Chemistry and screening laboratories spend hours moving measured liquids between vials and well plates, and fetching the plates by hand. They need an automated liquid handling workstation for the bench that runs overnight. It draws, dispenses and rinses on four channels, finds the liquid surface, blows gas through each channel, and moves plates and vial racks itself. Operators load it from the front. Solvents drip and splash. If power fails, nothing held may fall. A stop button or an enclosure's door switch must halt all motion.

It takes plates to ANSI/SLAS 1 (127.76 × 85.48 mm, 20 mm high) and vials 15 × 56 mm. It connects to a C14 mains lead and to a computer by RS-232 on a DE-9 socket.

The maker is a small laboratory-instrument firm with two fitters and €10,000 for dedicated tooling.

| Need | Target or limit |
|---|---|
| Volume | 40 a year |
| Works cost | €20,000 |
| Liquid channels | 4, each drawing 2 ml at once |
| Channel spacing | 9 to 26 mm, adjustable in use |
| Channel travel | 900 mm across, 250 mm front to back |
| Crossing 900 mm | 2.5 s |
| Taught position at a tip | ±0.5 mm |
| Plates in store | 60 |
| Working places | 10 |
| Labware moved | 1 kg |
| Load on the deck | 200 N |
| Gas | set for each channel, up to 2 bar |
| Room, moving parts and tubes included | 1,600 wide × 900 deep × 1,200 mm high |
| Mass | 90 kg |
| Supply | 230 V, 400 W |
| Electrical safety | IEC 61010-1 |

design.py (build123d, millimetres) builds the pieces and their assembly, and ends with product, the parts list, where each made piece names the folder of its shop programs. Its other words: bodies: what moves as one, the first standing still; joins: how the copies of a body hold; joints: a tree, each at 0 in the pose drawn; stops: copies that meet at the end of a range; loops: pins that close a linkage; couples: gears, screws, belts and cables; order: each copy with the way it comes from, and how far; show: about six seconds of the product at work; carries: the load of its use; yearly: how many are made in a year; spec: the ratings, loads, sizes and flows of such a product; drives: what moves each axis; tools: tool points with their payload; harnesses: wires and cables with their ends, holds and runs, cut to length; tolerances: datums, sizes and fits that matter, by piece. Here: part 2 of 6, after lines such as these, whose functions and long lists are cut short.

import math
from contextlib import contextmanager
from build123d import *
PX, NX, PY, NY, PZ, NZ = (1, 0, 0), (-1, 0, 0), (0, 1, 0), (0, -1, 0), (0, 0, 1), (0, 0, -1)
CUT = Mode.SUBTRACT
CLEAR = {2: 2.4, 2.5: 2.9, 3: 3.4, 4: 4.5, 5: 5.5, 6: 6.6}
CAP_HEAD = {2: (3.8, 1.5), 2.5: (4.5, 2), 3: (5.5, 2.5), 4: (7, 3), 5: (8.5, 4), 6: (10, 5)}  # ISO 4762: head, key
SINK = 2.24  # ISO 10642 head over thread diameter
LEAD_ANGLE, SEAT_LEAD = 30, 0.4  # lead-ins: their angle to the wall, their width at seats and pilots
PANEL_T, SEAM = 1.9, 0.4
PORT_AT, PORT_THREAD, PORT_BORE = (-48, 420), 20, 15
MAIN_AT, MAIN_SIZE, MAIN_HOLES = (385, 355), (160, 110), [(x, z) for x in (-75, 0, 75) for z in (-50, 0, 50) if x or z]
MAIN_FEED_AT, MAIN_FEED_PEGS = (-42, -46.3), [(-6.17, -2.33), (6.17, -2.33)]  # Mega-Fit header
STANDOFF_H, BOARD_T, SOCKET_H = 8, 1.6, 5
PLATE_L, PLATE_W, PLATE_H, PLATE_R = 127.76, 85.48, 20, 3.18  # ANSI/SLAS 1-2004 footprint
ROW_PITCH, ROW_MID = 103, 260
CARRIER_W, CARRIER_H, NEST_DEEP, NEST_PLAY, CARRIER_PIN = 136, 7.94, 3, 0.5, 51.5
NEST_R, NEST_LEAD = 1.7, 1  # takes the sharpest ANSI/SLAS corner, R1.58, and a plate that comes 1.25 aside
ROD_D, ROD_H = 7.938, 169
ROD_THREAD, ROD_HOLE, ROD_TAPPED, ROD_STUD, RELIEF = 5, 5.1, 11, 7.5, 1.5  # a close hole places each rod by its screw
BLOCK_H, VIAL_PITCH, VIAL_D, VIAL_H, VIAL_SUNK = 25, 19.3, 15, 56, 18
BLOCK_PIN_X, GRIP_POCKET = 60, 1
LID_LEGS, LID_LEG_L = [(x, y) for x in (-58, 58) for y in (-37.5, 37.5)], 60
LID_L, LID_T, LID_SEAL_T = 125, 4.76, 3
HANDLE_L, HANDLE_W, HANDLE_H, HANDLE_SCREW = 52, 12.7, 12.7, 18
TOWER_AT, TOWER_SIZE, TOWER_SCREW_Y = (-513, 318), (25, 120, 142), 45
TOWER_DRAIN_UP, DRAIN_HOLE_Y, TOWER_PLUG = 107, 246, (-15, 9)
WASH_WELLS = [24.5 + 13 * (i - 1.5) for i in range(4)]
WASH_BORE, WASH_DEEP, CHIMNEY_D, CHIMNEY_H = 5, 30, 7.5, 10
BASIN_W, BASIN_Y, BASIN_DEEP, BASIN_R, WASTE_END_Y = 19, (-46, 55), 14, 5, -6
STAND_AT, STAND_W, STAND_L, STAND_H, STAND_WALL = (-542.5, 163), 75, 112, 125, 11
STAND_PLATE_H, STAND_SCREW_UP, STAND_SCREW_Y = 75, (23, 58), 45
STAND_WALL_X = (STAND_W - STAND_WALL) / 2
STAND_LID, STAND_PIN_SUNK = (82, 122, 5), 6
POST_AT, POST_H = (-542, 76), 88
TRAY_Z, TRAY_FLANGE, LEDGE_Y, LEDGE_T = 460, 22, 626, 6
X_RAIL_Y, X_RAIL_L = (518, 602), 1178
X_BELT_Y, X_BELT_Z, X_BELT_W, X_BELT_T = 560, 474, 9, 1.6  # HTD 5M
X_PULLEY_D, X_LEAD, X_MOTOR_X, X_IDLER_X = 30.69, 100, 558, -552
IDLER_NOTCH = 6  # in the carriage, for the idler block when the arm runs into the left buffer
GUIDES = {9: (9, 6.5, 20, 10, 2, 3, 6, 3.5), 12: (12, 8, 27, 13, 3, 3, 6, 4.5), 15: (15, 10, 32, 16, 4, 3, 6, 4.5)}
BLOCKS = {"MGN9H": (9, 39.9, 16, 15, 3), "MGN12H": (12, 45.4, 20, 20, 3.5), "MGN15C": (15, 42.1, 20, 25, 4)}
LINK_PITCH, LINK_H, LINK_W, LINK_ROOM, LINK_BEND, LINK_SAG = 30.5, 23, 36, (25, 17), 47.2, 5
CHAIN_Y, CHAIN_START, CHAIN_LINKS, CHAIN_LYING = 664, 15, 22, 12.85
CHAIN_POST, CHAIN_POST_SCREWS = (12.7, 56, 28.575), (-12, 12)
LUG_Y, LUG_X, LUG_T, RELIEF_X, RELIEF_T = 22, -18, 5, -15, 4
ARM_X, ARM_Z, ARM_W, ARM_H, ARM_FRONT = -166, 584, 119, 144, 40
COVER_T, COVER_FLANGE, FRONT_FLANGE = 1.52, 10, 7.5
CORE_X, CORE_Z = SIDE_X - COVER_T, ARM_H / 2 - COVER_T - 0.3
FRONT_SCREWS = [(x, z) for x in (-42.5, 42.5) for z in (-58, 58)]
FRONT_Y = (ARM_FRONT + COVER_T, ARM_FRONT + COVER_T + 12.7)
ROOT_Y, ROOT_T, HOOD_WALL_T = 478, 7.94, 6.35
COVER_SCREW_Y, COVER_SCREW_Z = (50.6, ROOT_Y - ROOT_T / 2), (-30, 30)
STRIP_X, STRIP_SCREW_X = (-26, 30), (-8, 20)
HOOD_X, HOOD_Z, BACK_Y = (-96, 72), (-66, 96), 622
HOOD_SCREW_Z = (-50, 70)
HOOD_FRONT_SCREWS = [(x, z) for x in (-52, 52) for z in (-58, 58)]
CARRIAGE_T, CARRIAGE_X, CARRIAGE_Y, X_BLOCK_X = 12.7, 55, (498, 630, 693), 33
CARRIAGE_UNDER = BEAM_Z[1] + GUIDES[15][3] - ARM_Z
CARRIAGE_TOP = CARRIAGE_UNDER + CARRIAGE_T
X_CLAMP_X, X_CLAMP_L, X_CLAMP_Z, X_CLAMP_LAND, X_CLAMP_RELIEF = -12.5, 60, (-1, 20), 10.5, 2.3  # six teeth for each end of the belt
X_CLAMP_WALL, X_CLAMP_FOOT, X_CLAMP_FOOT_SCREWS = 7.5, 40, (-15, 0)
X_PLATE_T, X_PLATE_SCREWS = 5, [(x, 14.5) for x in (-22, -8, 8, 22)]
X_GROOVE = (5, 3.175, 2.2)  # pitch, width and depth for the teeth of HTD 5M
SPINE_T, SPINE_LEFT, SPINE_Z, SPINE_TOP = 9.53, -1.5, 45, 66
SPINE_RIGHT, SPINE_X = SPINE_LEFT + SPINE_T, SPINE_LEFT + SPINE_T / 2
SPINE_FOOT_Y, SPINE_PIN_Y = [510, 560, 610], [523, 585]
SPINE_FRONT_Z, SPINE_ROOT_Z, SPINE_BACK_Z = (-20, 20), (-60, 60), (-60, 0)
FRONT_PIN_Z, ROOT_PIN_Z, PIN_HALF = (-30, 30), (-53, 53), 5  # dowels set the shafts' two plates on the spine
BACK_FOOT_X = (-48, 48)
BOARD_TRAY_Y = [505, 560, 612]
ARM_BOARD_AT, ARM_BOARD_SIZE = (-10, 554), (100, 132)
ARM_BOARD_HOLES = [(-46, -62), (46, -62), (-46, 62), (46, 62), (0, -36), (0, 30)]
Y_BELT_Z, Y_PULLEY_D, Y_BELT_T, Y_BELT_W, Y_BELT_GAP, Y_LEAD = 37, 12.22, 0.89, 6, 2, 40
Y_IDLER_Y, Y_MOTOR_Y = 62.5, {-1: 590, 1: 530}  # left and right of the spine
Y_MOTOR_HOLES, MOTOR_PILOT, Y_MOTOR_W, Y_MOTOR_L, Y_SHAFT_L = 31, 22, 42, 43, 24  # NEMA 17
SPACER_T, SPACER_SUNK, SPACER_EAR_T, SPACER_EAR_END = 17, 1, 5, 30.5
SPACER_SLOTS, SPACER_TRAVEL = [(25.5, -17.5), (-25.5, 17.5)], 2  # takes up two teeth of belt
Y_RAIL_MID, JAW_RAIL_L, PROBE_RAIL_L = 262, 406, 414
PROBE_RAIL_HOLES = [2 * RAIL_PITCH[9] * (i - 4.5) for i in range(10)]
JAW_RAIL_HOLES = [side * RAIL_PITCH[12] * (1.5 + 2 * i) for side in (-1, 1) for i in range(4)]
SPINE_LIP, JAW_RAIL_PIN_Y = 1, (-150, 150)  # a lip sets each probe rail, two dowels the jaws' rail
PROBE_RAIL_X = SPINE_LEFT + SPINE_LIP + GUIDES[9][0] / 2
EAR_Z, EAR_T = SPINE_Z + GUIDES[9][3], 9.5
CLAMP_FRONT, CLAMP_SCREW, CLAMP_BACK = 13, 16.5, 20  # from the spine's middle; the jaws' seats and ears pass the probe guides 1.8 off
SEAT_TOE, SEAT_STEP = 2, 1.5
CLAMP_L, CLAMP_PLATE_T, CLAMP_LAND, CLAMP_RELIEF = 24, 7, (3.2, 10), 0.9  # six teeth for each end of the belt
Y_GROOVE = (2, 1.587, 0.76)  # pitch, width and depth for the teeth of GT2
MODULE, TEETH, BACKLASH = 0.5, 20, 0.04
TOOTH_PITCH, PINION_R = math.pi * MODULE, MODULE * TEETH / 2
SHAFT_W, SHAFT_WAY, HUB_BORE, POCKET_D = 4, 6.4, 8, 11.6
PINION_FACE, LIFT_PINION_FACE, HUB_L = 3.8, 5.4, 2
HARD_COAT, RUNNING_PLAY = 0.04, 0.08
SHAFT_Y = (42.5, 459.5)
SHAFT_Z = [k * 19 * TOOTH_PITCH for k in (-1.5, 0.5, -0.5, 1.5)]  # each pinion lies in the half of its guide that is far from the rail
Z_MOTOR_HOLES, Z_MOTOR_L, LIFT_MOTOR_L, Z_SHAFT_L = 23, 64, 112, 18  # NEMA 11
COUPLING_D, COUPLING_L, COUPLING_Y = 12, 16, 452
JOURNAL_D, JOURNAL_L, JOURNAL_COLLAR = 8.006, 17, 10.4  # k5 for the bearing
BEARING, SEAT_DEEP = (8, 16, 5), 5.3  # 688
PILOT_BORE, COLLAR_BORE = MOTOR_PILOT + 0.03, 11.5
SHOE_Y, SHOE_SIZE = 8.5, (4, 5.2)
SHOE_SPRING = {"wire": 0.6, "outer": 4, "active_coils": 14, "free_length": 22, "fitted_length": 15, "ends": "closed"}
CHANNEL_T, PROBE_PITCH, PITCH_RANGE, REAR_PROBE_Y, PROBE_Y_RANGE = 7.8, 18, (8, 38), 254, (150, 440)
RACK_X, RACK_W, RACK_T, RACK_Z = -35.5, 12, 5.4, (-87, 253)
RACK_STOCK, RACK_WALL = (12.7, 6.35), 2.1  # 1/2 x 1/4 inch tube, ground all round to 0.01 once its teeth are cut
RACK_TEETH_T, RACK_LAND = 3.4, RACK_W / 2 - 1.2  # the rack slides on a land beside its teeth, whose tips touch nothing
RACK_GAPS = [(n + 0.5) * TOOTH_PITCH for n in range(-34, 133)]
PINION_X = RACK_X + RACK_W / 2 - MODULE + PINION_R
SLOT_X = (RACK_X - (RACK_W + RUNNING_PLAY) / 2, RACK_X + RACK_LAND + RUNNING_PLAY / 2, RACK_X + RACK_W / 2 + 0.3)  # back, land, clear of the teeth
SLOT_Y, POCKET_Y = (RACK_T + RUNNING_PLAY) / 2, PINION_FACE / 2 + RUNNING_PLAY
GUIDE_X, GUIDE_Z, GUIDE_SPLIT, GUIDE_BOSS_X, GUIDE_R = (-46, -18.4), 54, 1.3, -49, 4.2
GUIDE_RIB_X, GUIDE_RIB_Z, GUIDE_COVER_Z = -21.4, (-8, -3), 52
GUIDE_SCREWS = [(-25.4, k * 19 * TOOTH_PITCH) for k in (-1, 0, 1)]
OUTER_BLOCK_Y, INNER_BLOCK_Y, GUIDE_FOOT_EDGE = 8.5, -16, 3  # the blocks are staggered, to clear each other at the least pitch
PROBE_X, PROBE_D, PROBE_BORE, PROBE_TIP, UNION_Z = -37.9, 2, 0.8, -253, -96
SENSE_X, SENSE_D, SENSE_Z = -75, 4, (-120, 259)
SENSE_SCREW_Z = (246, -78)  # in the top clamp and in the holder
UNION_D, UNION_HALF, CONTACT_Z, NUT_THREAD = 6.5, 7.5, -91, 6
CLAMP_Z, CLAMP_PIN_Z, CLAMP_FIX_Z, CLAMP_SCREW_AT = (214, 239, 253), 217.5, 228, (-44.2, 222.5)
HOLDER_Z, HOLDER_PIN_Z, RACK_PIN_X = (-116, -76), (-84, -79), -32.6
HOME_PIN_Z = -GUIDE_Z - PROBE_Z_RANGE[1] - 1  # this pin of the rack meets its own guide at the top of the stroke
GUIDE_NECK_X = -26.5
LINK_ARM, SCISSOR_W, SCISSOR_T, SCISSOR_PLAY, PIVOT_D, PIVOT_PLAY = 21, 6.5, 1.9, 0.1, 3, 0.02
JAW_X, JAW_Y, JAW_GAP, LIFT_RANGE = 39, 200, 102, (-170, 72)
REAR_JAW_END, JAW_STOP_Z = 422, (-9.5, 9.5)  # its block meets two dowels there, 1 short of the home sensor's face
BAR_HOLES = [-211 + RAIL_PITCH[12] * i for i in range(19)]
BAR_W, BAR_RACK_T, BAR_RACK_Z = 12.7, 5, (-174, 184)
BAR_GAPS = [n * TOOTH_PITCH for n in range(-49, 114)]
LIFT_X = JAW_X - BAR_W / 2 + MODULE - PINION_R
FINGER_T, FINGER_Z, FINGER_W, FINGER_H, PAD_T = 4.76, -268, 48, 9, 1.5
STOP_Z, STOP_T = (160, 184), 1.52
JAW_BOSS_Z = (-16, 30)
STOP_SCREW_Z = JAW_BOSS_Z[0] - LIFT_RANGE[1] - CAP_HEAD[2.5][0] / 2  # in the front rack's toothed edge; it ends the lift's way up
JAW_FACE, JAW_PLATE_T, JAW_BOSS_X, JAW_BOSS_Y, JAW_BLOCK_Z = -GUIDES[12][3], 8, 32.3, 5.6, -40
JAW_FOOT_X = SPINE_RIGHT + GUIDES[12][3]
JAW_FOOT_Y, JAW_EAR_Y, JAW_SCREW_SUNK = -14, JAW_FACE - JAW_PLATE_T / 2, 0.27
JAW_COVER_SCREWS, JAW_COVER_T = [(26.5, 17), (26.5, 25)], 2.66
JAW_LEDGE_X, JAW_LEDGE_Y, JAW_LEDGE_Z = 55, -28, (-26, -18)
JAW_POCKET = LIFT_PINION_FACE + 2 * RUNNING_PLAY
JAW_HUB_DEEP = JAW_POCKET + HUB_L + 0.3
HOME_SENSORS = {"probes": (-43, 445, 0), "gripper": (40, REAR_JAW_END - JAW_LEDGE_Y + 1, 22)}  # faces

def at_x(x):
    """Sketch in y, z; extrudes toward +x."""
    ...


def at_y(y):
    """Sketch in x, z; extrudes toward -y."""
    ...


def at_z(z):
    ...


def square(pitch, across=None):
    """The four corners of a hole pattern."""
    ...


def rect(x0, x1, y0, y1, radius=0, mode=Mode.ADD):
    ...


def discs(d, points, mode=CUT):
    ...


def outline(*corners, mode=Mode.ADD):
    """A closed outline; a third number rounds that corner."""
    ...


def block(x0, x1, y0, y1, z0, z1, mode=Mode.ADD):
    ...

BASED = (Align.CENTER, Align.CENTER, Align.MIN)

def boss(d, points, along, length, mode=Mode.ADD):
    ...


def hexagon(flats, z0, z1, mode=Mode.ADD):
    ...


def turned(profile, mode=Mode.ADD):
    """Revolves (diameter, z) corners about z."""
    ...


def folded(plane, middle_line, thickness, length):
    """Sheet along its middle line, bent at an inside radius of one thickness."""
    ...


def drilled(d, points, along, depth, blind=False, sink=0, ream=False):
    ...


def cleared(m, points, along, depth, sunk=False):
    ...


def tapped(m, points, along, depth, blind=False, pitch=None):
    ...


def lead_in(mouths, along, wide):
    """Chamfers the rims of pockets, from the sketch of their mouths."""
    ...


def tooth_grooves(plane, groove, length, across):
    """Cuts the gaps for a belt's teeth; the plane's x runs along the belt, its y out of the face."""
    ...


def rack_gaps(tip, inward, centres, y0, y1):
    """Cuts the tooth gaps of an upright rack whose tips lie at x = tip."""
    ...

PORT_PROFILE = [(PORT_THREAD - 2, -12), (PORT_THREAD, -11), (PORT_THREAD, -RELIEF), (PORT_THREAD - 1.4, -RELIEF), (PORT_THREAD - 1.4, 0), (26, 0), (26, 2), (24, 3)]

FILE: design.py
def make_tube_port():
    with BuildPart() as port:
        turned([(PORT_BORE, PORT_PROFILE[0][1]), *PORT_PROFILE, (PORT_BORE, PORT_PROFILE[-1][1])])
    return port.part


# ================================================================ deck modules
FOOT_PROFILE = [(ROD_D - 0.4, 0), (ROD_D, 0.2)]
ROD_PROFILE = [*FOOT_PROFILE, (ROD_D, ROD_H - 8), (3, ROD_H)]
STUD_PROFILE = [(ROD_D, 0), (ROD_THREAD - 1, 0), (ROD_THREAD - 1, RELIEF), (ROD_THREAD, RELIEF), (ROD_THREAD, ROD_STUD - 0.5), (ROD_THREAD - 1, ROD_STUD)]
STEM_PROFILE = [*FOOT_PROFILE, *[(d, POST_H + z) for d, z in STUD_PROFILE]]
HEAD_PROFILE = [(ROD_D, 0), (12.7, 4), (12.7, 48), (9, 51)]


def pin_of(profile):
    with BuildPart() as pin:
        turned([(0, profile[0][1]), *profile, (0, profile[-1][1])])
    return pin.part


def rod_of(profile):
    """A screw from below draws it down on its whole foot"""
    with BuildPart() as rod:
        turned([(0, 0), *profile, (0, profile[-1][1])])
        tapped(ROD_THREAD, [(0, 0, 0)], PZ, ROD_TAPPED, blind=True)
    return rod.part


def make_stacker_rod():
    return rod_of(ROD_PROFILE)


def make_post_stem():
    return rod_of(STEM_PROFILE)


def make_post_head():
    with BuildPart() as head:
        turned([(0, 0), *HEAD_PROFILE, (0, HEAD_PROFILE[-1][1])])
        tapped(ROD_THREAD, [(0, 0, 0)], PZ, ROD_STUD + 2, blind=True)
    return head.part


def nests():
    with BuildSketch(at_z(CARRIER_H)) as mouths:
        with GridLocations(0, ROW_PITCH, 1, 3):
            RectangleRounded(PLATE_L + NEST_PLAY, PLATE_W + NEST_PLAY, NEST_R)  # ANSI/SLAS 1-2004
    return mouths.sketch


def make_plate_carrier():
    with BuildPart() as carrier:
        with BuildSketch():
            RectangleRounded(CARRIER_W, 3 * ROW_PITCH - 2, 2)
        extrude(amount=CARRIER_H)
        extrude(nests(), NEST_DEEP, dir=NZ, mode=CUT)
        lead_in(nests(), NZ, NEST_LEAD)
        block(-6, 6, -1.5 * ROW_PITCH, 1.5 * ROW_PITCH, CARRIER_H - NEST_DEEP, CARRIER_H, CUT)
        drilled(4.1, [(0, y, CARRIER_H - NEST_DEEP) for y in (-CARRIER_PIN, CARRIER_PIN)], NZ, CARRIER_H - NEST_DEEP)
    return carrier.part


VIAL_SPOTS = [((i - 2.5) * VIAL_PITCH, (j - 1.5) * VIAL_PITCH) for i in range(6) for j in range(4)]
VIAL_HOLE = 15.5


def make_vial_block():
    with BuildPart() as rack:
        with BuildSketch():
            RectangleRounded(PLATE_L, PLATE_W, PLATE_R)
        extrude(amount=BLOCK_H)
        drilled(VIAL_HOLE, [(*p, BLOCK_H) for p in VIAL_SPOTS], NZ, VIAL_SUNK, blind=True)
        drilled(2.98, [(x, 0, BLOCK_H) for x in (-BLOCK_PIN_X, BLOCK_PIN_X)], NZ, BLOCK_H, ream=True)
        drilled(4.3, [(*p, BLOCK_H) for p in LID_LEGS], NZ, VIAL_SUNK, blind=True, sink=7)
        with BuildSketch(at_y(PLATE_W / 2), at_y(GRIP_POCKET - PLATE_W / 2)):  # pockets for the fingers, shallower than their pads
            with Locations((0, 16)):
                RectangleRounded(FINGER_W + 3, FINGER_H + 2, 2.5)
        extrude(amount=GRIP_POCKET, mode=CUT)
    return rack.part


def make_vial_lid():
    with BuildPart() as lid:
        with BuildSketch():
            RectangleRounded(LID_L, PLATE_W, PLATE_R)
            with GridLocations(0, PLATE_W, 1, 2):
                RectangleRounded(14, 6, 2, mode=CUT)
        extrude(amount=LID_T)
        cleared(3, [(x, 0, 0) for x in (-HANDLE_SCREW, HANDLE_SCREW)], PZ, LID_T, sunk=True)
        drilled(3.98, [(*p, 0) for p in LID_LEGS], PZ, LID_T, ream=True)
    return lid.part


def make_lid_mat():
    with BuildPart() as mat:
        with BuildSketch():
            RectangleRounded(LID_L - 14, PLATE_W - 7, 2)
        extrude(amount=LID_SEAL_T)
    return mat.part


def make_lid_handle():
    with BuildPart() as handle:
        Box(HANDLE_L, HANDLE_W, HANDLE_H, align=BASED)
        tapped(3, [(x, 0, 0) for x in (-HANDLE_SCREW, HANDLE_SCREW)], PZ, 7, blind=True)
    return handle.part


def make_wash_tower():
    """All four probes empty into the deep waste trough at the front. Then solvent rises round each in a chimney of its own,
    and falls from its mouth into the gutter, which leads to the trough: nothing reaches a well from outside."""
    wide, length, high = TOWER_SIZE
    gutter = high - BASIN_DEEP
    with BuildPart() as tower:
        Box(wide, length, high, align=BASED)
        for end, floor in ((BASIN_Y[1], gutter), (WASTE_END_Y, TOWER_DRAIN_UP - 2)):
            with BuildSketch(at_z(floor)):
                rect(-BASIN_W / 2, BASIN_W / 2, BASIN_Y[0], end, BASIN_R)
            extrude(amount=high - floor, mode=CUT)
        boss(CHIMNEY_D, [(0, y, gutter) for y in WASH_WELLS], PZ, CHIMNEY_H)
        drilled(WASH_BORE, [(0, y, gutter + CHIMNEY_H) for y in WASH_WELLS], NZ, WASH_DEEP, blind=True)
        tapped(8, [(0, -length / 2, TOWER_DRAIN_UP)], PY, 9, blind=True)
        drilled(5, [(0, -length / 2, TOWER_DRAIN_UP)], PY, length / 2 + BASIN_Y[0] + 1, blind=True)
        tapped(5, [(wide / 2, *TOWER_PLUG)], NX, 8, blind=True)
        tapped(4, [(0, y, 0) for y in (-TOWER_SCREW_Y, TOWER_SCREW_Y)], PZ, 12, blind=True)
    return tower.part


def make_stand_wall():
    with BuildPart() as wall:
        Box(STAND_WALL, STAND_L, STAND_H, align=BASED)
        for side in (-1, 1):
            tapped(3, [(0, side * STAND_L / 2, z) for z in STAND_SCREW_UP], (0, -side, 0), 8, blind=True)
            tapped(4, [(0, side * STAND_SCREW_Y, 0)], PZ, 12, blind=True)
            drilled(2.95, [(0, side * STAND_SCREW_Y, STAND_H)], NZ, STAND_PIN_SUNK + 1, blind=True)
    return wall.part


def make_stand_plate():
    with BuildPart() as plate:
        with BuildSketch(at_y(0)):
            rect(-STAND_W / 2, STAND_W / 2, 0.5, STAND_PLATE_H, 1)
            discs(CLEAR[3], [(x, z) for x in (-STAND_WALL_X, STAND_WALL_X) for z in STAND_SCREW_UP])
        extrude(amount=PANEL_T)
    return plate.part


def make_trough_lid():
    """Lies on four pins, and lifts off to let the trough out."""
    with BuildPart() as lid:
        with BuildSketch():
            RectangleRounded(*STAND_LID[:2], 2)
            rect(-24, -4, -48, 48, 4, CUT)
            rect(12, 25, -24, 24, 4, CUT)  # for the four probes
        extrude(amount=STAND_LID[2])
        drilled(CLEAR[3], [(*p, 0) for p in square(2 * STAND_WALL_X, 2 * STAND_SCREW_Y)], PZ, STAND_LID[2], sink=5)
    return lid.part


# ================================================================ energy chain: how it lies
def chain_pins(bends):
    """x, z and heading of each link, from the first one after the foot, and of the head's pin."""
    x, z, heading, pins = CHAIN_START - LINK_PITCH, TRAY_Z + LINK_H / 2, 0, []
    for bend in bends:
        heading += bend
        pins.append((x, z, heading))
        x, z = x - LINK_PITCH * math.cos(math.radians(heading)), z + LINK_PITCH * math.sin(math.radians(heading))
    return pins + [(x, z, 180)]


def crossing(falling, low, high):
    """Where a falling function passes zero."""
    for _ in range(22):
        middle = (low + high) / 2
        low, high = (middle, high) if falling(middle) > 0 else (low, middle)
    return low


def chain_bends(lying):
    """The bend at each pin while so many links lie on the tray; after the loop the upper run sags in the play of its pins."""
    def share(k, start, end):
        return max(0, min(k + 1, end) - max(k, start))

    def bends(end):
        sag = LINK_SAG * (5 / max(5, CHAIN_LINKS + 1 - end)) ** 2
        return [LINK_BEND * share(k, lying, end) - sag * share(k, end, CHAIN_LINKS + 1) for k in range(1, CHAIN_LINKS + 1)]
    return bends(crossing(lambda end: chain_pins(bends(end))[-1][1] - (ARM_Z + CARRIAGE_TOP + CHAIN_POST[2] + LINK_H / 2), lying + 3.2, lying + 5.5))


CHAIN_BENDS = chain_bends(CHAIN_LYING)
CHAIN_PINS = chain_pins(CHAIN_BENDS)
HEAD_X = CHAIN_PINS[-1][0] - ARM_X
CHAIN_HEAD_SCREWS = [(HEAD_X - LUG_X, CHAIN_Y + s * LUG_Y) for s in (-1, 1)]

# ================================================================ arm
X_BLOCKS = [(x, y) for x in (-X_BLOCK_X, X_BLOCK_X) for y in X_RAIL_Y]
X_BLOCK_SCREWS = [(x + dx, y + dy) for x, y in X_BLOCKS for dx, dy in square(*BLOCKS["MGN15C"][2:4])]
X_CLAMP_SCREWS = [(X_CLAMP_X + x, X_BELT_Y) for x in X_CLAMP_FOOT_SCREWS]
BACK_FOOT_SCREWS = [(x, BACK_Y + HOOD_WALL_T / 2) for x in BACK_FOOT_X]
SHAFTS = [(PINION_X, z) for z in SHAFT_Z] + [(LIFT_X, 0)]
Y_MOTORS = [(side, y, z) for side, y in Y_MOTOR_Y.items() for z in (-Y_BELT_Z, Y_BELT_Z)]
JAW_RAIL_PINS = [(Y_RAIL_MID + y, -GUIDES[12][0] / 2 - 1.5) for y in JAW_RAIL_PIN_Y]
JAW_STOP_PINS = [(REAR_JAW_END - JAW_FOOT_Y + BLOCKS["MGN12H"][1] / 2 + 1.5, z) for z in JAW_STOP_Z]


def make_x_carriage():
    (front, rear, tongue), half, top = CARRIAGE_Y, CARRIAGE_X, CARRIAGE_T
    with BuildPart() as carriage:
        with BuildSketch():
            outline((-half, front, 3), (half, front, 3), (half, tongue, 3), (HEAD_X + 9, tongue, 3), (HEAD_X + 9, rear, 7), (-half, rear, 3))
            rect(X_CLAMP_X - X_CLAMP_L / 2 - 2.5, X_CLAMP_X + X_CLAMP_L / 2 + 2.5, X_BELT_Y - 25.5, X_BELT_Y - 7, 3.5, CUT)
            rect(-half - 5, IDLER_NOTCH - half, X_BELT_Y - 8, X_BELT_Y + 8, 3.5, CUT)
        extrude(amount=top)
        cleared(3, [(*p, 0) for p in X_BLOCK_SCREWS], PZ, top)
        cleared(4, [(*p, 0) for p in X_CLAMP_SCREWS], PZ, top)
        cleared(5, [(SPINE_X, y, 0) for y in SPINE_FOOT_Y], PZ, top, sunk=True)
        cleared(3, [(*p, 0) for p in BACK_FOOT_SCREWS], PZ, top, sunk=True)
        drilled(3.98, [(SPINE_X, y, 0) for y in SPINE_PIN_Y], PZ, top, ream=True)
        cleared(4, [(HEAD_X - LUG_X, CHAIN_Y + y, 0) for y in CHAIN_POST_SCREWS], PZ, top, sunk=True)
    return carriage.part


def make_chain_post():
    """Raises the chain's head over the carriage's tongue"""
    with BuildPart() as post:
        Box(*CHAIN_POST, align=BASED)
        tapped(3, [(0, y, CHAIN_POST[2]) for y in (-LUG_Y, LUG_Y)], NZ, 7, blind=True)
        tapped(4, [(0, y, 0) for y in CHAIN_POST_SCREWS], PZ, 9, blind=True)
    return post.part


def make_x_belt_jaw():
    """Stands inside the belt's front run and meshes with both its ends; y = 0 is the pulleys' line, z = 0 the belt's lower edge"""
    face, seat, half, (low, top) = -X_PULLEY_D / 2, ARM_Z + CARRIAGE_UNDER - X_BELT_Z, X_CLAMP_L / 2, X_CLAMP_Z
    with BuildPart() as jaw:
        block(-X_CLAMP_FOOT / 2, X_CLAMP_FOOT / 2, face, 8, low, seat)
        block(-half, half, face, face + X_CLAMP_WALL, low, top)
        block(-half, half, face, face + X_CLAMP_RELIEF, X_CLAMP_LAND, top, CUT)
        tooth_grooves(Plane((0, face, low), NX, PZ), X_GROOVE, X_CLAMP_L, top - low)
        tapped(4, [(x, 0, seat) for x in X_CLAMP_FOOT_SCREWS], NZ, seat - low)
        tapped(3, [(x, face + X_CLAMP_RELIEF, z) for x, z in X_PLATE_SCREWS], PY, X_CLAMP_WALL - X_CLAMP_RELIEF)
    return jaw.part


def make_x_belt_plate():
    """Stands on its heel and keeps the belt's teeth in the jaw's grooves; y = 0 lies on the belt's back"""
    half, (low, top) = X_CLAMP_L / 2, X_CLAMP_Z
    with BuildPart() as plate:
        block(-half, half, -X_PLATE_T, 0, low, top)
        block(-half, half, 0, X_BELT_T + X_CLAMP_RELIEF, top - 2, top)
        cleared(3, [(x, 0, z) for x, z in X_PLATE_SCREWS], NY, X_PLATE_T)
    return plate.part


def make_spine():
    """The arm's backbone: a probe rail on each edge, the gripper's rail on its right face; x = 0 is its middle"""
    front, face, lip = FRONT_Y[1], SPINE_T / 2, SPINE_Z + SPINE_LIP
    with BuildPart() as spine:
        with BuildSketch(at_x(-face)):
            outline((front, -SPINE_Z), (ROOT_Y, -SPINE_Z, 2.5), (ROOT_Y, CARRIAGE_TOP), (BACK_Y, CARRIAGE_TOP), (BACK_Y, SPINE_TOP),
                    (ROOT_Y, SPINE_TOP), (ROOT_Y, SPINE_Z, 2.5), (front, SPINE_Z))
        extrude(amount=SPINE_T)
        with BuildSketch(at_x(-face)):
            outline((front, -lip), (ROOT_Y, -lip, 2.5), (ROOT_Y, -SPINE_TOP), (BACK_Y, 0), (ROOT_Y, SPINE_TOP), (ROOT_Y, lip, 2.5), (front, lip))
        extrude(amount=SPINE_LIP)
        drilled(8, [(face, y, z) for _, y, z in Y_MOTORS], NX, SPINE_T)  # for the ends of the motors' shafts
        tapped(3, [(face, y + dy, z + side * dz) for side, y, z in Y_MOTORS for dy, dz in SPACER_SLOTS], NX, SPINE_T)
        drilled(2.98, [(face, *p) for p in JAW_RAIL_PINS + JAW_STOP_PINS], NX, SPINE_T, ream=True)
        tapped(3, [(face, Y_RAIL_MID + y, 0) for y in JAW_RAIL_HOLES] + [(face, Y_IDLER_Y, z) for z in (-Y_BELT_Z, Y_BELT_Z)], NX, SPINE_T)
        for up in (-1, 1):
            tapped(3, [(PROBE_RAIL_X - SPINE_X, Y_RAIL_MID + y, up * SPINE_Z) for y in PROBE_RAIL_HOLES], (0, 0, -up), 7, blind=True)
        tapped(4, [(0, front, z) for z in SPINE_FRONT_Z] + [(0, ROOT_Y, z) for z in SPINE_ROOT_Z], PY, 10, blind=True)
        drilled(3.02, [(0, front, z) for z in FRONT_PIN_Z] + [(0, ROOT_Y, z) for z in ROOT_PIN_Z], PY, PIN_HALF + 2, blind=True, ream=True)
        tapped(4, [(0, BACK_Y, z) for z in SPINE_BACK_Z], NY, 11, blind=True)
        tapped(5, [(0, y, CARRIAGE_TOP) for y in SPINE_FOOT_Y], PZ, 14, blind=True)
        drilled(4.1, [(0, y, CARRIAGE_TOP) for y in SPINE_PIN_Y], PZ, 7, blind=True)
        tapped(3, [(0, y, SPINE_TOP) for y in BOARD_TRAY_Y], NZ, 7.5, blind=True)
    return spine.part


def cover_holes(y):
    for side in (-1, 1):
        tapped(3, [(side * CORE_X, y, z) for z in COVER_SCREW_Z], (-side, 0, 0), 8, blind=True)
    tapped(3, [(x, y, CORE_Z) for x in STRIP_SCREW_X], NZ, 8, blind=True)


def shaft_seats(d):
    with BuildSketch(at_y(0)) as mouths:
        discs(d, SHAFTS, Mode.ADD)
    return mouths.sketch


def make_motor_plate():
    """The arm's rear bulkhead, with the five NEMA 11 faces; y = 0 is its rear face"""
    with BuildPart() as plate:
        with BuildSketch(at_y(0)):
            rect(-CORE_X, CORE_X, -CORE_Z, CORE_Z, 2)
            slot, belts, low, high = SPINE_T / 2 + 0.25, 14, Y_BELT_Z - 10, SPINE_Z + 4
            right = [(belts, -high, 2.5), (belts, -low, 2.5), (slot, -low), (slot, low), (belts, low, 2.5), (belts, high, 2.5)]
            outline(*[(SPINE_X + side * c[0], side * c[1], *c[2:]) for side in (1, -1) for c in right], mode=CUT)
            discs(PILOT_BORE, SHAFTS)
        extrude(amount=ROOT_T)
        lead_in(shaft_seats(PILOT_BORE), NY, SEAT_LEAD)
        drilled(2.98, [(SPINE_X, 0, z) for z in ROOT_PIN_Z], NY, ROOT_T, ream=True)
        cleared(2.5, [(x + dx, 0, z + dz) for x, z in SHAFTS for dx, dz in square(Z_MOTOR_HOLES)], NY, ROOT_T)
        cleared(4, [(SPINE_X, 0, z) for z in SPINE_ROOT_Z], NY, ROOT_T)
        cleared(3, [(x, 0, z) for x, z in HOOD_FRONT_SCREWS], NY, ROOT_T)
        tapped(5, [(x, 0, z) for x, _, z in HOME_SENSORS.values()], NY, ROOT_T, pitch=0.5)
        cover_holes(-ROOT_T / 2)
    return plate.part


def make_front_plate():
    """Carries the front bearings of the square shafts, and their drag shoes; y = 0 is its front face"""
    thick = FRONT_Y[1] - FRONT_Y[0]
    with BuildPart() as plate:
        with BuildSketch(at_y(thick)):
            rect(-CORE_X, CORE_X, -CORE_Z, CORE_Z, 2)
            for up in (-1, 1):
                rect(13, 42, up * 14, up * 52, 7, CUT)
            discs(COLLAR_BORE, SHAFTS)
        extrude(amount=thick)
        boss(BEARING[1], [(x, 0, z) for x, z in SHAFTS], PY, SEAT_DEEP, CUT)  # H7 seats of the 688 bearings
        lead_in(shaft_seats(BEARING[1]), PY, SEAT_LEAD)
        drilled(4.2, [(-CORE_X, SHOE_Y, z) for z in SHAFT_Z], PX, CORE_X + PINION_X - JOURNAL_COLLAR / 2)
        tapped(5, [(-CORE_X, SHOE_Y, z) for z in SHAFT_Z], PX, 8, blind=True)
        drilled(2.98, [(SPINE_X, 0, z) for z in FRONT_PIN_Z], PY, thick, ream=True)
        cleared(4, [(SPINE_X, 0, z) for z in SPINE_FRONT_Z], PY, thick, sunk=True)
        tapped(3, [(x, 0, z) for x, z in FRONT_SCREWS], PY, 8, blind=True)
        cover_holes(COVER_SCREW_Y[0] - FRONT_Y[0])
    return plate.part


def make_front_cover():
    side, face = (ARM_W - COVER_T) / 2, COVER_T / 2
    with BuildPart() as cover:
        folded(at_z(-ARM_H / 2), [(-side, FRONT_FLANGE), (-side, face), (side, face), (side, FRONT_FLANGE)], COVER_T, ARM_H)
        boss(CLEAR[3], [(x, 0, z) for x, z in FRONT_SCREWS], PY, COVER_T, CUT)
    return cover.part


COVER_MID, COVER_SPAN = sum(COVER_SCREW_Y) / 2, COVER_SCREW_Y[1] - COVER_SCREW_Y[0]
COVER_L = COVER_SPAN + 7.4


def make_side_cover():
    """x = 0 is its inner face."""
    edge, face, tip = (ARM_H - COVER_T) / 2, -COVER_T / 2, COVER_FLANGE - COVER_T
    with BuildPart() as cover:
        folded(at_y(COVER_L / 2), [(tip, -edge), (face, -edge), (face, edge), (tip, edge)], COVER_T, COVER_L)
        boss(CLEAR[3], [(0, y - COVER_MID, z) for y in COVER_SCREW_Y for z in COVER_SCREW_Z], NX, COVER_T, CUT)
    return cover.part


def make_top_strip():
    with BuildPart() as strip:
        with BuildSketch():
            rect(*STRIP_X, -COVER_L / 2, COVER_L / 2, 1)
            discs(CLEAR[3], [(x, y - COVER_MID) for x in STRIP_SCREW_X for y in COVER_SCREW_Y])
        extrude(amount=PANEL_T)
    return strip.part


HOOD_IN = (HOOD_X[0] + COVER_T, HOOD_X[1] - COVER_T, HOOD_Z[1] - COVER_T - 0.3)  # left, right, top
HOOD_SCREW_Y = (ROOT_Y + HOOD_WALL_T / 2, BACK_Y + HOOD_WALL_T / 2)


def hood_holes():
    for x, along in ((HOOD_IN[0], PX), (HOOD_IN[1], NX)):
        tapped(3, [(x, HOOD_WALL_T / 2, z) for z in HOOD_SCREW_Z], along, 8, blind=True)


def make_hood_front():
    (left, right, top), low = HOOD_IN, HOOD_Z[0]
    with BuildPart() as wall:
        with BuildSketch(at_y(HOOD_WALL_T)):
            outline((left, low), (-47, low), (-47, SPINE_TOP + 1, 3), (47, SPINE_TOP + 1, 3), (47, low), (right, low), (right, top, 2), (left, top, 2))
        extrude(amount=HOOD_WALL_T)
        tapped(3, [(x, 0, z) for x, z in HOOD_FRONT_SCREWS], PY, HOOD_WALL_T)
        hood_holes()
    return wall.part

def make_hood_back():
    """Braces the spine on the carriage; the board's rear sockets look through its notch"""
    (left, right, top), low, foot = HOOD_IN, HOOD_Z[0], CARRIAGE_X
    notch = (ARM_BOARD_AT[0] - 42, ARM_BOARD_AT[0] + 42, SPINE_TOP + 6)
    with BuildPart() as wall:
        with BuildSketch(at_y(HOOD_WALL_T)):
            outline((left, low), (-foot, low, 3), (-foot, CARRIAGE_TOP), (foot, CARRIAGE_TOP), (foot, low, 3), (right, low), (right, top, 2),
                    (notch[1], top), (notch[1], notch[2], 3), (notch[0], notch[2], 3), (notch[0], top), (left, top, 2))
            with Locations((-55, 10)), GridLocations(0, 14, 1, 4):
                SlotOverall(40, 7, mode=CUT)
        extrude(amount=HOOD_WALL_T)
        cleared(4, [(SPINE_X, HOOD_WALL_T, z) for z in SPINE_BACK_Z], NY, HOOD_WALL_T, sunk=True)
        tapped(3, [(x, HOOD_WALL_T / 2, CARRIAGE_TOP) for x in BACK_FOOT_X], PZ, 9, blind=True)
        hood_holes()
    return wall.part


def make_hood():
    left, right, top = HOOD_X[0] + COVER_T / 2, HOOD_X[1] - COVER_T / 2, HOOD_Z[1] - COVER_T / 2
    rear = BACK_Y + HOOD_WALL_T + 2
    with BuildPart() as hood:
        folded(at_y(rear), [(left, HOOD_Z[0]), (left, top), (right, top), (right, HOOD_Z[0])], COVER_T, rear - ROOT_Y + 2)
        for x, along in zip(HOOD_X, (PX, NX)):
            boss(CLEAR[3], [(x, y, z) for y in HOOD_SCREW_Y for z in HOOD_SCREW_Z], along, COVER_T, CUT)
    return hood.part


ARM_POSTS = [(ARM_BOARD_AT[0] + x, ARM_BOARD_AT[1] + y) for x, y in ARM_BOARD_HOLES]


def make_board_tray():
    with BuildPart() as tray:
        with BuildSketch():
            with Locations(ARM_BOARD_AT):
                RectangleRounded(ARM_BOARD_SIZE[0] + 2, ARM_BOARD_SIZE[1] + 2, 3)
            discs(4.2, ARM_POSTS)
            discs(CLEAR[3], [(SPINE_X, y) for y in BOARD_TRAY_Y])
        extrude(amount=PANEL_T)
    return tray.part


def bare_board(size, holes, pegs=()):
    with BuildPart() as board:
        with BuildSketch():
            Rectangle(*size)
            discs(3.2, holes)
            if pegs:
                discs(3, pegs)
        extrude(amount=BOARD_T)
    return board.part


def make_arm_board():
    return bare_board(ARM_BOARD_SIZE, ARM_BOARD_HOLES)


def make_main_board():
    return bare_board(MAIN_SIZE, MAIN_HOLES, [(MAIN_FEED_AT[0] + x, MAIN_FEED_AT[1] + y) for x, y in MAIN_FEED_PEGS])


def make_motor_spacer():
    """Stands a NEMA 17 motor off the spine, and slides on the slots in its ears to tension the belt, which leaves toward -x"""
    half, end, way = Y_MOTOR_W / 2, SPACER_EAR_END, 9
    with BuildPart() as spacer:
        with BuildSketch():
            outline((-half, -half, 4), (end, -half, 2), (end, -way, 2), (half, -way, 6.5), (half, half, 4), (-end, half, 2), (-end, way, 2), (-half, way))
            with Locations(*SPACER_SLOTS):
                SlotCenterToCenter(SPACER_TRAVEL, CLEAR[3], mode=CUT)
        extrude(amount=SPACER_EAR_T)
        with BuildSketch():
            RectangleRounded(Y_MOTOR_W, Y_MOTOR_W, 4)
        extrude(amount=SPACER_T)
        with BuildSketch():
            Circle(MOTOR_PILOT / 2 + 0.05)
            rect(-end, 0, -way, way)
        extrude(amount=SPACER_T, mode=CUT)
        drilled(CLEAR[3], [(*p, 0) for p in square(Y_MOTOR_HOLES)], PZ, SPACER_T, sink=3 * SINK + 2 * SPACER_SUNK)
    return spacer.part


BELT_INSIDE = Y_BELT_Z + Y_PULLEY_D / 2
BELT_BACK = BELT_INSIDE + Y_BELT_T


def make_belt_seat():
    """Lies between a slide's ear and its belt; its toe backs the belt, its shoulder squares it on the ear. x = 0 is the screw, z = 0 the belt's back"""
    back, front, high, half, ear = CLAMP_SCREW - CLAMP_BACK, CLAMP_SCREW - CLAMP_FRONT, EAR_Z - BELT_BACK, CLAMP_L / 2, JAW_PLATE_T / 2
    with BuildPart() as seat:
        block(back, CLAMP_LAND[1], -half, half, 0, SEAT_TOE)
        block(back, front, -half, half, 0, high - SEAT_STEP)
        block(back + SEAT_STEP, front, -ear, half, 0, high)
        block(back + SEAT_STEP, front, ear, half, 0, high + SEAT_STEP)
        cleared(3, [(0, 0, high)], NZ, high)
    return seat.part


def make_belt_plate():
    """Stands on its heel, and meshes with both ends of the belt"""
    back, half = CLAMP_SCREW - CLAMP_BACK, CLAMP_L / 2
    with BuildPart() as plate:
        block(back, CLAMP_LAND[1], -half, half, -Y_BELT_T - CLAMP_PLATE_T, -Y_BELT_T)
        block(back, CLAMP_LAND[0], -half, half, -Y_BELT_T - CLAMP_RELIEF, 0, CUT)
        block(back, back + 1, -half, half, -Y_BELT_T - CLAMP_RELIEF, 0)
        tooth_grooves(Plane((0, 0, -Y_BELT_T), PY, PX), Y_GROOVE, CLAMP_L, CLAMP_LAND[1])
        tapped(3, [(0, 0, -Y_BELT_T - CLAMP_PLATE_T)], PZ, CLAMP_PLATE_T - CLAMP_RELIEF)
    return plate.part


# ================================================================ Z drives
HUB_D, PINION_TIP = HUB_BORE - RUNNING_PLAY, MODULE * (TEETH + 2)
SQUARE_HOLE, SQUARE_MOUTH = SHAFT_W + 0.1, 6.2
SHAFT_L, SHAFT_TIP = SHAFT_Y[1] - SHAFT_Y[0], 1.2


def square_hole(low, high):
    """Both mouths are countersunk beyond its corners, to lead the shaft in."""
    Box(SQUARE_HOLE, SQUARE_HOLE, 4 * COUPLING_L, mode=CUT)
    for z, along in ((low, PZ), (high, NZ)):
        drilled(SHAFT_W, [(0, 0, z)], along, 2, sink=SQUARE_MOUTH)


def pinion_profile(face):
    half = [(PINION_TIP, face / 2), (HUB_D, face / 2), (HUB_D, face / 2 + HUB_L - 0.2), (HUB_D - 0.4, face / 2 + HUB_L)]
    return [(d, -z) for d, z in reversed(half)] + half


def pinion_of(face):
    profile, end = pinion_profile(face), face / 2 + HUB_L
    base, root = PINION_R * math.cos(math.radians(20)), PINION_R - 1.25 * MODULE

    def involute(r):
        return math.tan(math.acos(base / r)) - math.acos(base / r)

    def flank(r, side):
        angle = (TOOTH_PITCH / 2 - BACKLASH) / (2 * PINION_R) + involute(PINION_R) - involute(max(r, base))
        return r * math.cos(angle), side * r * math.sin(angle)

    with BuildSketch() as tooth:
        with BuildLine():
            for side in (-1, 1):
                ThreePointArc(flank(base, side), flank(PINION_R, side), flank(PINION_TIP / 2, side))
            ThreePointArc(flank(PINION_TIP / 2, -1), (PINION_TIP / 2, 0), flank(PINION_TIP / 2, 1))
            Polyline(flank(base, -1), flank(root - 0.2, -1), flank(root - 0.2, 1), flank(base, 1))
        make_face()
    with BuildPart() as pinion:
        turned([(0, -end), *profile[:2], *profile[-2:], (0, end)])
        with BuildSketch():
            Circle(root)
            with PolarLocations(0, TEETH):
                add(tooth.sketch)
        extrude(amount=face / 2, both=True)
        square_hole(-end, end)
    return pinion.part


def make_pinion():
    return pinion_of(PINION_FACE)


def make_lift_pinion():
    return pinion_of(LIFT_PINION_FACE)


def make_square_shaft():
    with BuildPart() as shaft:
        Box(SHAFT_W, SHAFT_W, SHAFT_L - SHAFT_TIP, align=BASED)
        extrude(shaft.faces().sort_by(Axis.Z)[-1], SHAFT_TIP, taper=LEAD_ANGLE)
    return shaft.part


COUPLING_PROFILE = [(COUPLING_D - 1, 0), (COUPLING_D, 0.5), (COUPLING_D, COUPLING_L - 0.5), (COUPLING_D - 1, COUPLING_L)]
COUPLING_SCREW_Z, COUPLING_SEAT = (4, 12), (5, COUPLING_L / 2 - 0.3)
JOURNAL_PROFILE = [(JOURNAL_D - 0.6, 0), (JOURNAL_D, 0.3), (JOURNAL_D, BEARING[2]), (JOURNAL_COLLAR - 0.7, BEARING[2]), (JOURNAL_COLLAR, BEARING[2] + 0.5),
                   (JOURNAL_COLLAR, JOURNAL_L - 0.3), (JOURNAL_COLLAR - 0.6, JOURNAL_L)]
JOURNAL_SCREW_Z = 14.2
SHOE_PROFILE = [(SHOE_SIZE[0] - 0.6, 0), (SHOE_SIZE[0], 0.3), SHOE_SIZE]


def make_coupling():
    """Square at one end, round for the motor at the other"""
    with BuildPart() as coupling:
        turned([(0, 0), *COUPLING_PROFILE, (COUPLING_SEAT[0], COUPLING_L), COUPLING_SEAT, (0, COUPLING_SEAT[1])])
        square_hole(0, COUPLING_L)
        tapped(3, [(COUPLING_D / 2, 0, z) for z in COUPLING_SCREW_Z], NX, 4.2)
    return coupling.part


def make_journal():
    with BuildPart() as journal:
        turned([(0, 0), *JOURNAL_PROFILE, (0, JOURNAL_L)])
        square_hole(0, JOURNAL_L)
        tapped(3, [(JOURNAL_COLLAR / 2, 0, JOURNAL_SCREW_Z)], NX, 3.3)
    return journal.part


def make_drag_shoe():
    return pin_of(SHOE_PROFILE)


def coil(spring):
    return ring_of(spring["outer"] - 2 * spring["wire"], [(spring["outer"], 0), (spring["outer"], spring["fitted_length"])])


def make_shoe_spring():
    return coil(SHOE_SPRING)


# ================================================================ probe channel
def foot_screws(block_y):
    return [(PROBE_RAIL_X + x, block_y + y, EAR_Z + EAR_T) for y, x in square(*BLOCKS["MGN9H"][2:4])]


def cover_outline(left, gap):
    """The cover lies beside a rib of the guide's full thickness, which takes a knock on the probe to the foot."""
    rib, (start, end), top = GUIDE_RIB_X - gap, GUIDE_RIB_Z, GUIDE_COVER_Z - gap
    outline((left, -GUIDE_Z), (GUIDE_X[1], -GUIDE_Z), (GUIDE_X[1], start - 2 * gap), (rib, end - gap, GUIDE_R), (rib, top, GUIDE_R), (left, top))


def guide_of(block_y, pinion_z, throat):
    """Open toward +y. All four shafts pass through it, and its pocket holds this channel's pinion; throat: the radius under its ear."""
    (left, right), face, top = GUIDE_X, CHANNEL_T / 2, EAR_Z + EAR_T
    (x0, y0, _), *_, (x1, y1, _) = foot_screws(block_y)
    with BuildPart() as guide:
        with BuildSketch(at_y(face)):
            outline((left, -GUIDE_Z), (right, -GUIDE_Z), (right, EAR_Z, throat), (x1 + GUIDE_FOOT_EDGE, EAR_Z), (x1 + GUIDE_FOOT_EDGE, top), (GUIDE_NECK_X, top),
                    (GUIDE_NECK_X, GUIDE_Z, GUIDE_R), (left, GUIDE_Z), (left, 7, GUIDE_R), (GUIDE_BOSS_X, 3), (GUIDE_BOSS_X, -3), (left, -7, GUIDE_R))
        extrude(amount=CHANNEL_T)
        block(x0 - GUIDE_FOOT_EDGE, x1 + GUIDE_FOOT_EDGE, min(y0 - GUIDE_FOOT_EDGE, 0), max(y1 + GUIDE_FOOT_EDGE, 0), EAR_Z, top)
        block(*SLOT_X[:2], -SLOT_Y, face, -GUIDE_Z, top, CUT)
        block(*SLOT_X[1:], -POCKET_Y, face, -GUIDE_Z, top, CUT)
        with BuildSketch(at_y(face)):
            cover_outline(SLOT_X[1], 0)
        extrude(amount=face - GUIDE_SPLIT, dir=NY, mode=CUT)
        boss(POCKET_D, [(PINION_X, -POCKET_Y, pinion_z)], PY, CHANNEL_T, CUT)
        drilled(HUB_BORE, [(PINION_X, -POCKET_Y, pinion_z)], NY, face - POCKET_Y, ream=True)
        drilled(SHAFT_WAY, [(PINION_X, GUIDE_SPLIT, z) for z in SHAFT_Z if z != pinion_z], NY, face + GUIDE_SPLIT)
        tapped(3, [(x, GUIDE_SPLIT, z) for x, z in GUIDE_SCREWS], NY, face + GUIDE_SPLIT)
        cleared(3, foot_screws(block_y) + [(SPINE_X - CLAMP_SCREW, 0, top)] * (block_y == OUTER_BLOCK_Y), NZ, EAR_T)
        tapped(2, [(GUIDE_BOSS_X, 0, 0)], PX, 5, blind=True)
    return guide.part


def make_probe_guide():
    """Of the first and the last probe, which the belts pull"""
    return guide_of(OUTER_BLOCK_Y, SHAFT_Z[0], 3.2)


def make_inner_guide():
    """Of the two probes that the scissors carry along"""
    return guide_of(INNER_BLOCK_Y, SHAFT_Z[2], GUIDE_R)


def make_guide_cover():
    """Fits both kinds of guide"""
    face, gap = CHANNEL_T / 2, 0.2
    pockets = [(PINION_X, POCKET_Y, z) for z in SHAFT_Z if z < 0]
    with BuildPart() as cover:
        with BuildSketch(at_y(face)):
            cover_outline(SLOT_X[0] + gap, gap)
        extrude(amount=face - GUIDE_SPLIT, dir=NY)
        block(SLOT_X[0], SLOT_X[1] + gap, 0, SLOT_Y, -GUIDE_Z, GUIDE_Z, CUT)
        block(SLOT_X[0], SLOT_X[2], 0, POCKET_Y, -GUIDE_Z, GUIDE_Z, CUT)
        boss(POCKET_D, pockets, NY, face, CUT)
        drilled(HUB_BORE, pockets, PY, face - POCKET_Y, ream=True)
        drilled(SHAFT_WAY - 2 * gap, [(PINION_X, GUIDE_SPLIT, z) for z in SHAFT_Z if z > 0], PY, face - GUIDE_SPLIT)
        cleared(3, [(x, face, z) for x, z in GUIDE_SCREWS], NY, face - GUIDE_SPLIT, sunk=True)
    return cover.part


def rack_rebates():
    with BuildSketch(at_x(RACK_W / 2)) as mouths:
        for side in (-1, 1):
            rect(side * RACK_TEETH_T / 2, side * (RACK_TEETH_T / 2 + 8), RACK_Z[0] - 5, RACK_Z[1] + 5, 3.5)
    return mouths.sketch


def make_probe_rack():
    with BuildPart() as rack:
        with BuildSketch(at_z(RACK_Z[0])):
            Rectangle(RACK_W, RACK_T)
            Rectangle(*[side - 2 * RACK_WALL for side in RACK_STOCK], mode=CUT)
        extrude(amount=RACK_Z[1] - RACK_Z[0])
        extrude(rack_rebates(), RACK_W / 2 - RACK_LAND, dir=NX, mode=CUT)
        rack_gaps(RACK_W / 2, -1, RACK_GAPS, -RACK_T / 2, RACK_T / 2)
        drilled(1.98, [(RACK_PIN_X - RACK_X, -RACK_T / 2, z) for z in (CLAMP_PIN_Z, *HOLDER_PIN_Z, HOME_PIN_Z)], PY, RACK_T, ream=True)
        tapped(2, [(RACK_PIN_X - RACK_X, -RACK_T / 2, CLAMP_FIX_Z)], PY, RACK_T)
    return rack.part


CLAMP_X, CLAMP_SLIT, CLAMP_PILOT = (-80.5, -47, -27.7), 0.8, (RACK_W - RACK_T) / 2


def clamp_slot():
    """The broached slot about the rack's middle, with the slit that the screw draws shut."""
    x, y, slit, out = RACK_W / 2 + 0.02, RACK_T / 2 + 0.02, CLAMP_SLIT / 2, CLAMP_X[1] - RACK_X - 3
    return [(x, -y), (x, y), (-x, y), (-x, slit), (out, slit), (out, -slit), (-x, -slit), (-x, -y)]


def make_top_clamp():
    (left, leg, right), (low, under, top), face = CLAMP_X, CLAMP_Z, CHANNEL_T / 2
    with BuildPart() as clamp:
        with BuildSketch(at_y(face)):
            outline((left, under), (leg, under, 1.7), (leg, low), (right, low), (right, top), (left, top))
        extrude(amount=CHANNEL_T)
        drilled(5.4, [(RACK_X + side * CLAMP_PILOT, 0, top) for side in (-1, 1)], NZ, top - low)
        with BuildSketch(at_z(low)):
            outline(*[(RACK_X + x, y) for x, y in clamp_slot()])
        extrude(amount=top - low, mode=CUT)
        drilled(SENSE_D, [(SENSE_X, 0, top)], NZ, top - under, ream=True)
        drilled(1.95, [(RACK_PIN_X, -face, CLAMP_PIN_Z)], PY, CHANNEL_T)
        drilled(CLEAR[2], [(RACK_PIN_X, -face, CLAMP_FIX_Z)], PY, face - RACK_T / 2, sink=2 * SINK - 0.2)
        drilled(CLEAR[2], [(SENSE_X, -face, SENSE_SCREW_Z[0])], PY, CHANNEL_T, sink=2 * SINK - 0.2)
        drilled(CLEAR[2], [(CLAMP_SCREW_AT[0], -face, CLAMP_SCREW_AT[1])], PY, face - CLAMP_SLIT / 2, sink=2 * SINK - 0.2)
        tapped(2, [(CLAMP_SCREW_AT[0], face, CLAMP_SCREW_AT[1])], NY, face - CLAMP_SLIT / 2)
    return clamp.part


HOLDER_X, WINDOW_X, WINDOW_Z, LOCK_SCREW_Z = (-60, -26), (-49, -31.4), (-105, RACK_Z[0]), -101
RACK_SOCKET_PLAY = 0.16  # the two pins place the holder; it is centred on its rack with shims while they are pressed in


def rack_socket():
    """Longer than the rack is wide, to clear its corners"""
    with BuildSketch(at_z(HOLDER_Z[1])) as section:
        with Locations((RACK_X, 0)):
            RectangleRounded(RACK_W + 3.6, RACK_T + RACK_SOCKET_PLAY, 1.7)
    return section.sketch


def make_probe_holder():
    (left, right), (low, top), face = HOLDER_X, HOLDER_Z, CHANNEL_T / 2
    ear_x, ear_z = (-79.5, -64), (-86, -70)
    with BuildPart() as holder:
        with BuildSketch(at_y(face)):
            outline((left, low), (right, low), (right, top), (ear_x[1], top, 1.7), (ear_x[1], ear_z[1]), (ear_x[0], ear_z[1]),
                    (ear_x[0], ear_z[0]), (left, ear_z[0], 1.7))
            rect(*WINDOW_X, *WINDOW_Z, 1.7, CUT)
        extrude(amount=CHANNEL_T)
        extrude(rack_socket(), top - RACK_Z[0], dir=NZ, mode=CUT)
        drilled(4.1, [(SENSE_X, 0, ear_z[1])], NZ, ear_z[1] - ear_z[0])
        drilled(CLEAR[2], [(SENSE_X, -face, SENSE_SCREW_Z[1])], PY, CHANNEL_T, sink=2 * SINK - 0.2)
        drilled(2.1, [(left, 0, CONTACT_Z)], PX, WINDOW_X[0] - left)  # for the contact pin
        drilled(1.95, [(RACK_PIN_X, -face, z) for z in HOLDER_PIN_Z], PY, CHANNEL_T)
        drilled(PROBE_D + 0.1, [(PROBE_X, 0, low)], PZ, WINDOW_Z[0] - low)
        tapped(4, [(PROBE_X, 0, low)], PZ, NUT_THREAD, blind=True)  # its conical floor closes the nut's ferrule on the probe
        tapped(2.5, [(right, 0, LOCK_SCREW_Z)], NX, right - WINDOW_X[1])
    return holder.part


PROBE_PROFILE = [(1.5, 0), (1.5, 7), (PROBE_D, 9), (PROBE_D, UNION_Z - PROBE_TIP)]


def make_probe():
    with BuildPart() as probe:
        turned([(PROBE_BORE, 0), *PROBE_PROFILE, (PROBE_BORE, PROBE_PROFILE[-1][1])])
    return probe.part


def make_sense_rod():
    with BuildPart() as rod:
        Cylinder(SENSE_D / 2, SENSE_Z[1] - SENSE_Z[0], align=BASED)
        tapped(2, [(0, -SENSE_D / 2, z - SENSE_Z[0]) for z in SENSE_SCREW_Z], PY, SENSE_D)
    return rod.part


def scissor_link(bores, thread=None):
    """Along x about its pivot on the guide."""
    ends = bores + ([thread] if thread else [])
    with BuildPart() as link:
        with BuildSketch():
            with Locations(((min(ends) + max(ends)) / 2, 0)):
                SlotCenterToCenter(max(ends) - min(ends), SCISSOR_W)
        extrude(amount=SCISSOR_T)
        drilled(PIVOT_D, [(x, 0, SCISSOR_T) for x in bores], NZ, SCISSOR_T, ream=True)
        if thread:
            tapped(2, [(thread, 0, SCISSOR_T)], NZ, SCISSOR_T)
    return link.part


def make_rear_link():
    return scissor_link([0], LINK_ARM)


def make_middle_link():
    return scissor_link([-LINK_ARM, 0], LINK_ARM)


def make_front_link():
    return scissor_link([-LINK_ARM, 0])


# ================================================================ gripper
JAW_FOOT_SCREWS = [(JAW_BOSS_X, JAW_FOOT_Y + y, z) for y, z in square(*BLOCKS["MGN12H"][2:4])]
JAW_BLOCK_SCREWS = [(JAW_X + x, JAW_BLOCK_Z + z) for z, x in square(*BLOCKS["MGN12H"][2:4])]
BAR_RACK_HOLES = [z for z in BAR_HOLES if BAR_RACK_Z[0] < z < BAR_RACK_Z[1]]


def make_jaw_carriage():
    """Joins a Y block to a lift block, houses the jaw's pinion, and has a ledge for the home sensor to find"""
    front, inner, outer, low = JAW_FACE - JAW_PLATE_T, SPINE_X + CLAMP_BACK + 1.25, JAW_LEDGE_X, -EAR_Z - EAR_T
    (under, ledge), top, ear = JAW_LEDGE_Z, JAW_BOSS_Z[1], SPINE_X + CLAMP_FRONT
    with BuildPart() as carriage:
        with BuildSketch(at_y(JAW_FACE)):
            outline((ear, low), (outer, low), (outer, ledge), (JAW_BOSS_X, ledge, 4.2), (JAW_BOSS_X, top), (JAW_FOOT_X, top), (JAW_FOOT_X, under),
                    (inner, -32, 7), (inner, -EAR_Z, 2.5), (ear, -EAR_Z))
        extrude(amount=JAW_FACE - JAW_LEDGE_Y)
        block(0, outer, JAW_LEDGE_Y, front, low, under, CUT)
        block(JAW_FOOT_X, JAW_BOSS_X, front, JAW_BOSS_Y, *JAW_BOSS_Z)
        for d, mouth, deep in ((POCKET_D, 9, JAW_POCKET), (HUB_BORE, 5, JAW_HUB_DEEP)):
            with BuildSketch(at_y(JAW_BOSS_Y)):
                discs(d, [(LIFT_X, 0)], Mode.ADD)
                rect(LIFT_X, JAW_X, -mouth / 2, mouth / 2)
            extrude(amount=deep, mode=CUT)
        drilled(6.2, [(LIFT_X, JAW_BOSS_Y - JAW_HUB_DEEP, 0)], NY, JAW_BOSS_Y - JAW_HUB_DEEP - JAW_LEDGE_Y)
        cleared(3, [(x, front, z) for x, z in JAW_BLOCK_SCREWS], PY, JAW_PLATE_T)
        drilled(CLEAR[3], JAW_FOOT_SCREWS, NX, JAW_BOSS_X - JAW_FOOT_X, sink=3 * SINK + 2 * JAW_SCREW_SUNK)
        cleared(3, [(SPINE_X + CLAMP_SCREW, JAW_EAR_Y, low)], PZ, EAR_T)
        tapped(3, [(x, JAW_BOSS_Y, z) for x, z in JAW_COVER_SCREWS], NY, 7, blind=True)
    return carriage.part


def make_pinion_cover():
    with BuildPart() as cover:
        with BuildSketch(at_y(JAW_COVER_T)):
            rect(JAW_FOOT_X + 0.5, LIFT_X + 7, -8, 30, 2)
        extrude(amount=JAW_COVER_T)
        drilled(HUB_BORE, [(LIFT_X, 0, 0)], PY, JAW_COVER_T, ream=True)
        cleared(3, [(x, 0, z) for x, z in JAW_COVER_SCREWS], PY, JAW_COVER_T)
    return cover.part


def make_gripper_rack():
    with BuildPart() as rack:
        block(-BAR_W / 2, BAR_W / 2, -BAR_RACK_T / 2, BAR_RACK_T / 2, *BAR_RACK_Z)
        rack_gaps(-BAR_W / 2, 1, BAR_GAPS, -BAR_RACK_T / 2, BAR_RACK_T / 2)
        tapped(3, [(0, -BAR_RACK_T / 2, z) for z in BAR_RACK_HOLES], PY, BAR_RACK_T)
        tapped(2.5, [(-BAR_W / 2, 0, STOP_SCREW_Z)], PX, 7, blind=True)
    return rack.part


def make_finger():
    """y = 0 lies on the rail's back, z = 0 is the sole."""
    stem, foot, top = GUIDES[12][0] / 2, FINGER_W / 2, BAR_RACK_Z[0] - 0.5 - FINGER_Z
    with BuildPart() as finger:
        with BuildSketch(at_y(FINGER_T)):
            outline((-foot, 0, 1), (foot, 0, 1), (foot, FINGER_H, 1), (stem, FINGER_H, 1), (stem, top), (-stem, top), (-stem, FINGER_H, 1), (-foot, FINGER_H, 1))
        extrude(amount=FINGER_T)
        tapped(3, [(0, 0, z - FINGER_Z) for z in BAR_HOLES[:2]], PY, FINGER_T)
    return finger.part


def make_finger_pad():
    with BuildPart() as pad:
        with BuildSketch(at_y(PAD_T)):
            rect(-FINGER_W / 2, FINGER_W / 2, 0, FINGER_H, 1)
        extrude(amount=PAD_T)
    return pad.part


def make_stop_plate():
    with BuildPart() as plate:
        with BuildSketch(at_y(0)):
            RectangleRounded(BAR_W, STOP_Z[1] - STOP_Z[0], 1)
            SlotCenterToCenter(16, CLEAR[3], rotation=90, mode=CUT)
        extrude(amount=STOP_T)
    return plate.part


# ================================================================ standard parts
def make_cap_screw(m, length):
    head, key = CAP_HEAD[m]
    with BuildPart() as screw:
        turned([(0, -length), (0.76 * m, -length), (m, 0.12 * m - length), (m, 0), (head, 0), (head, m), (0, m)])
        hexagon(key, 0.45 * m, m, CUT)
    return screw.part
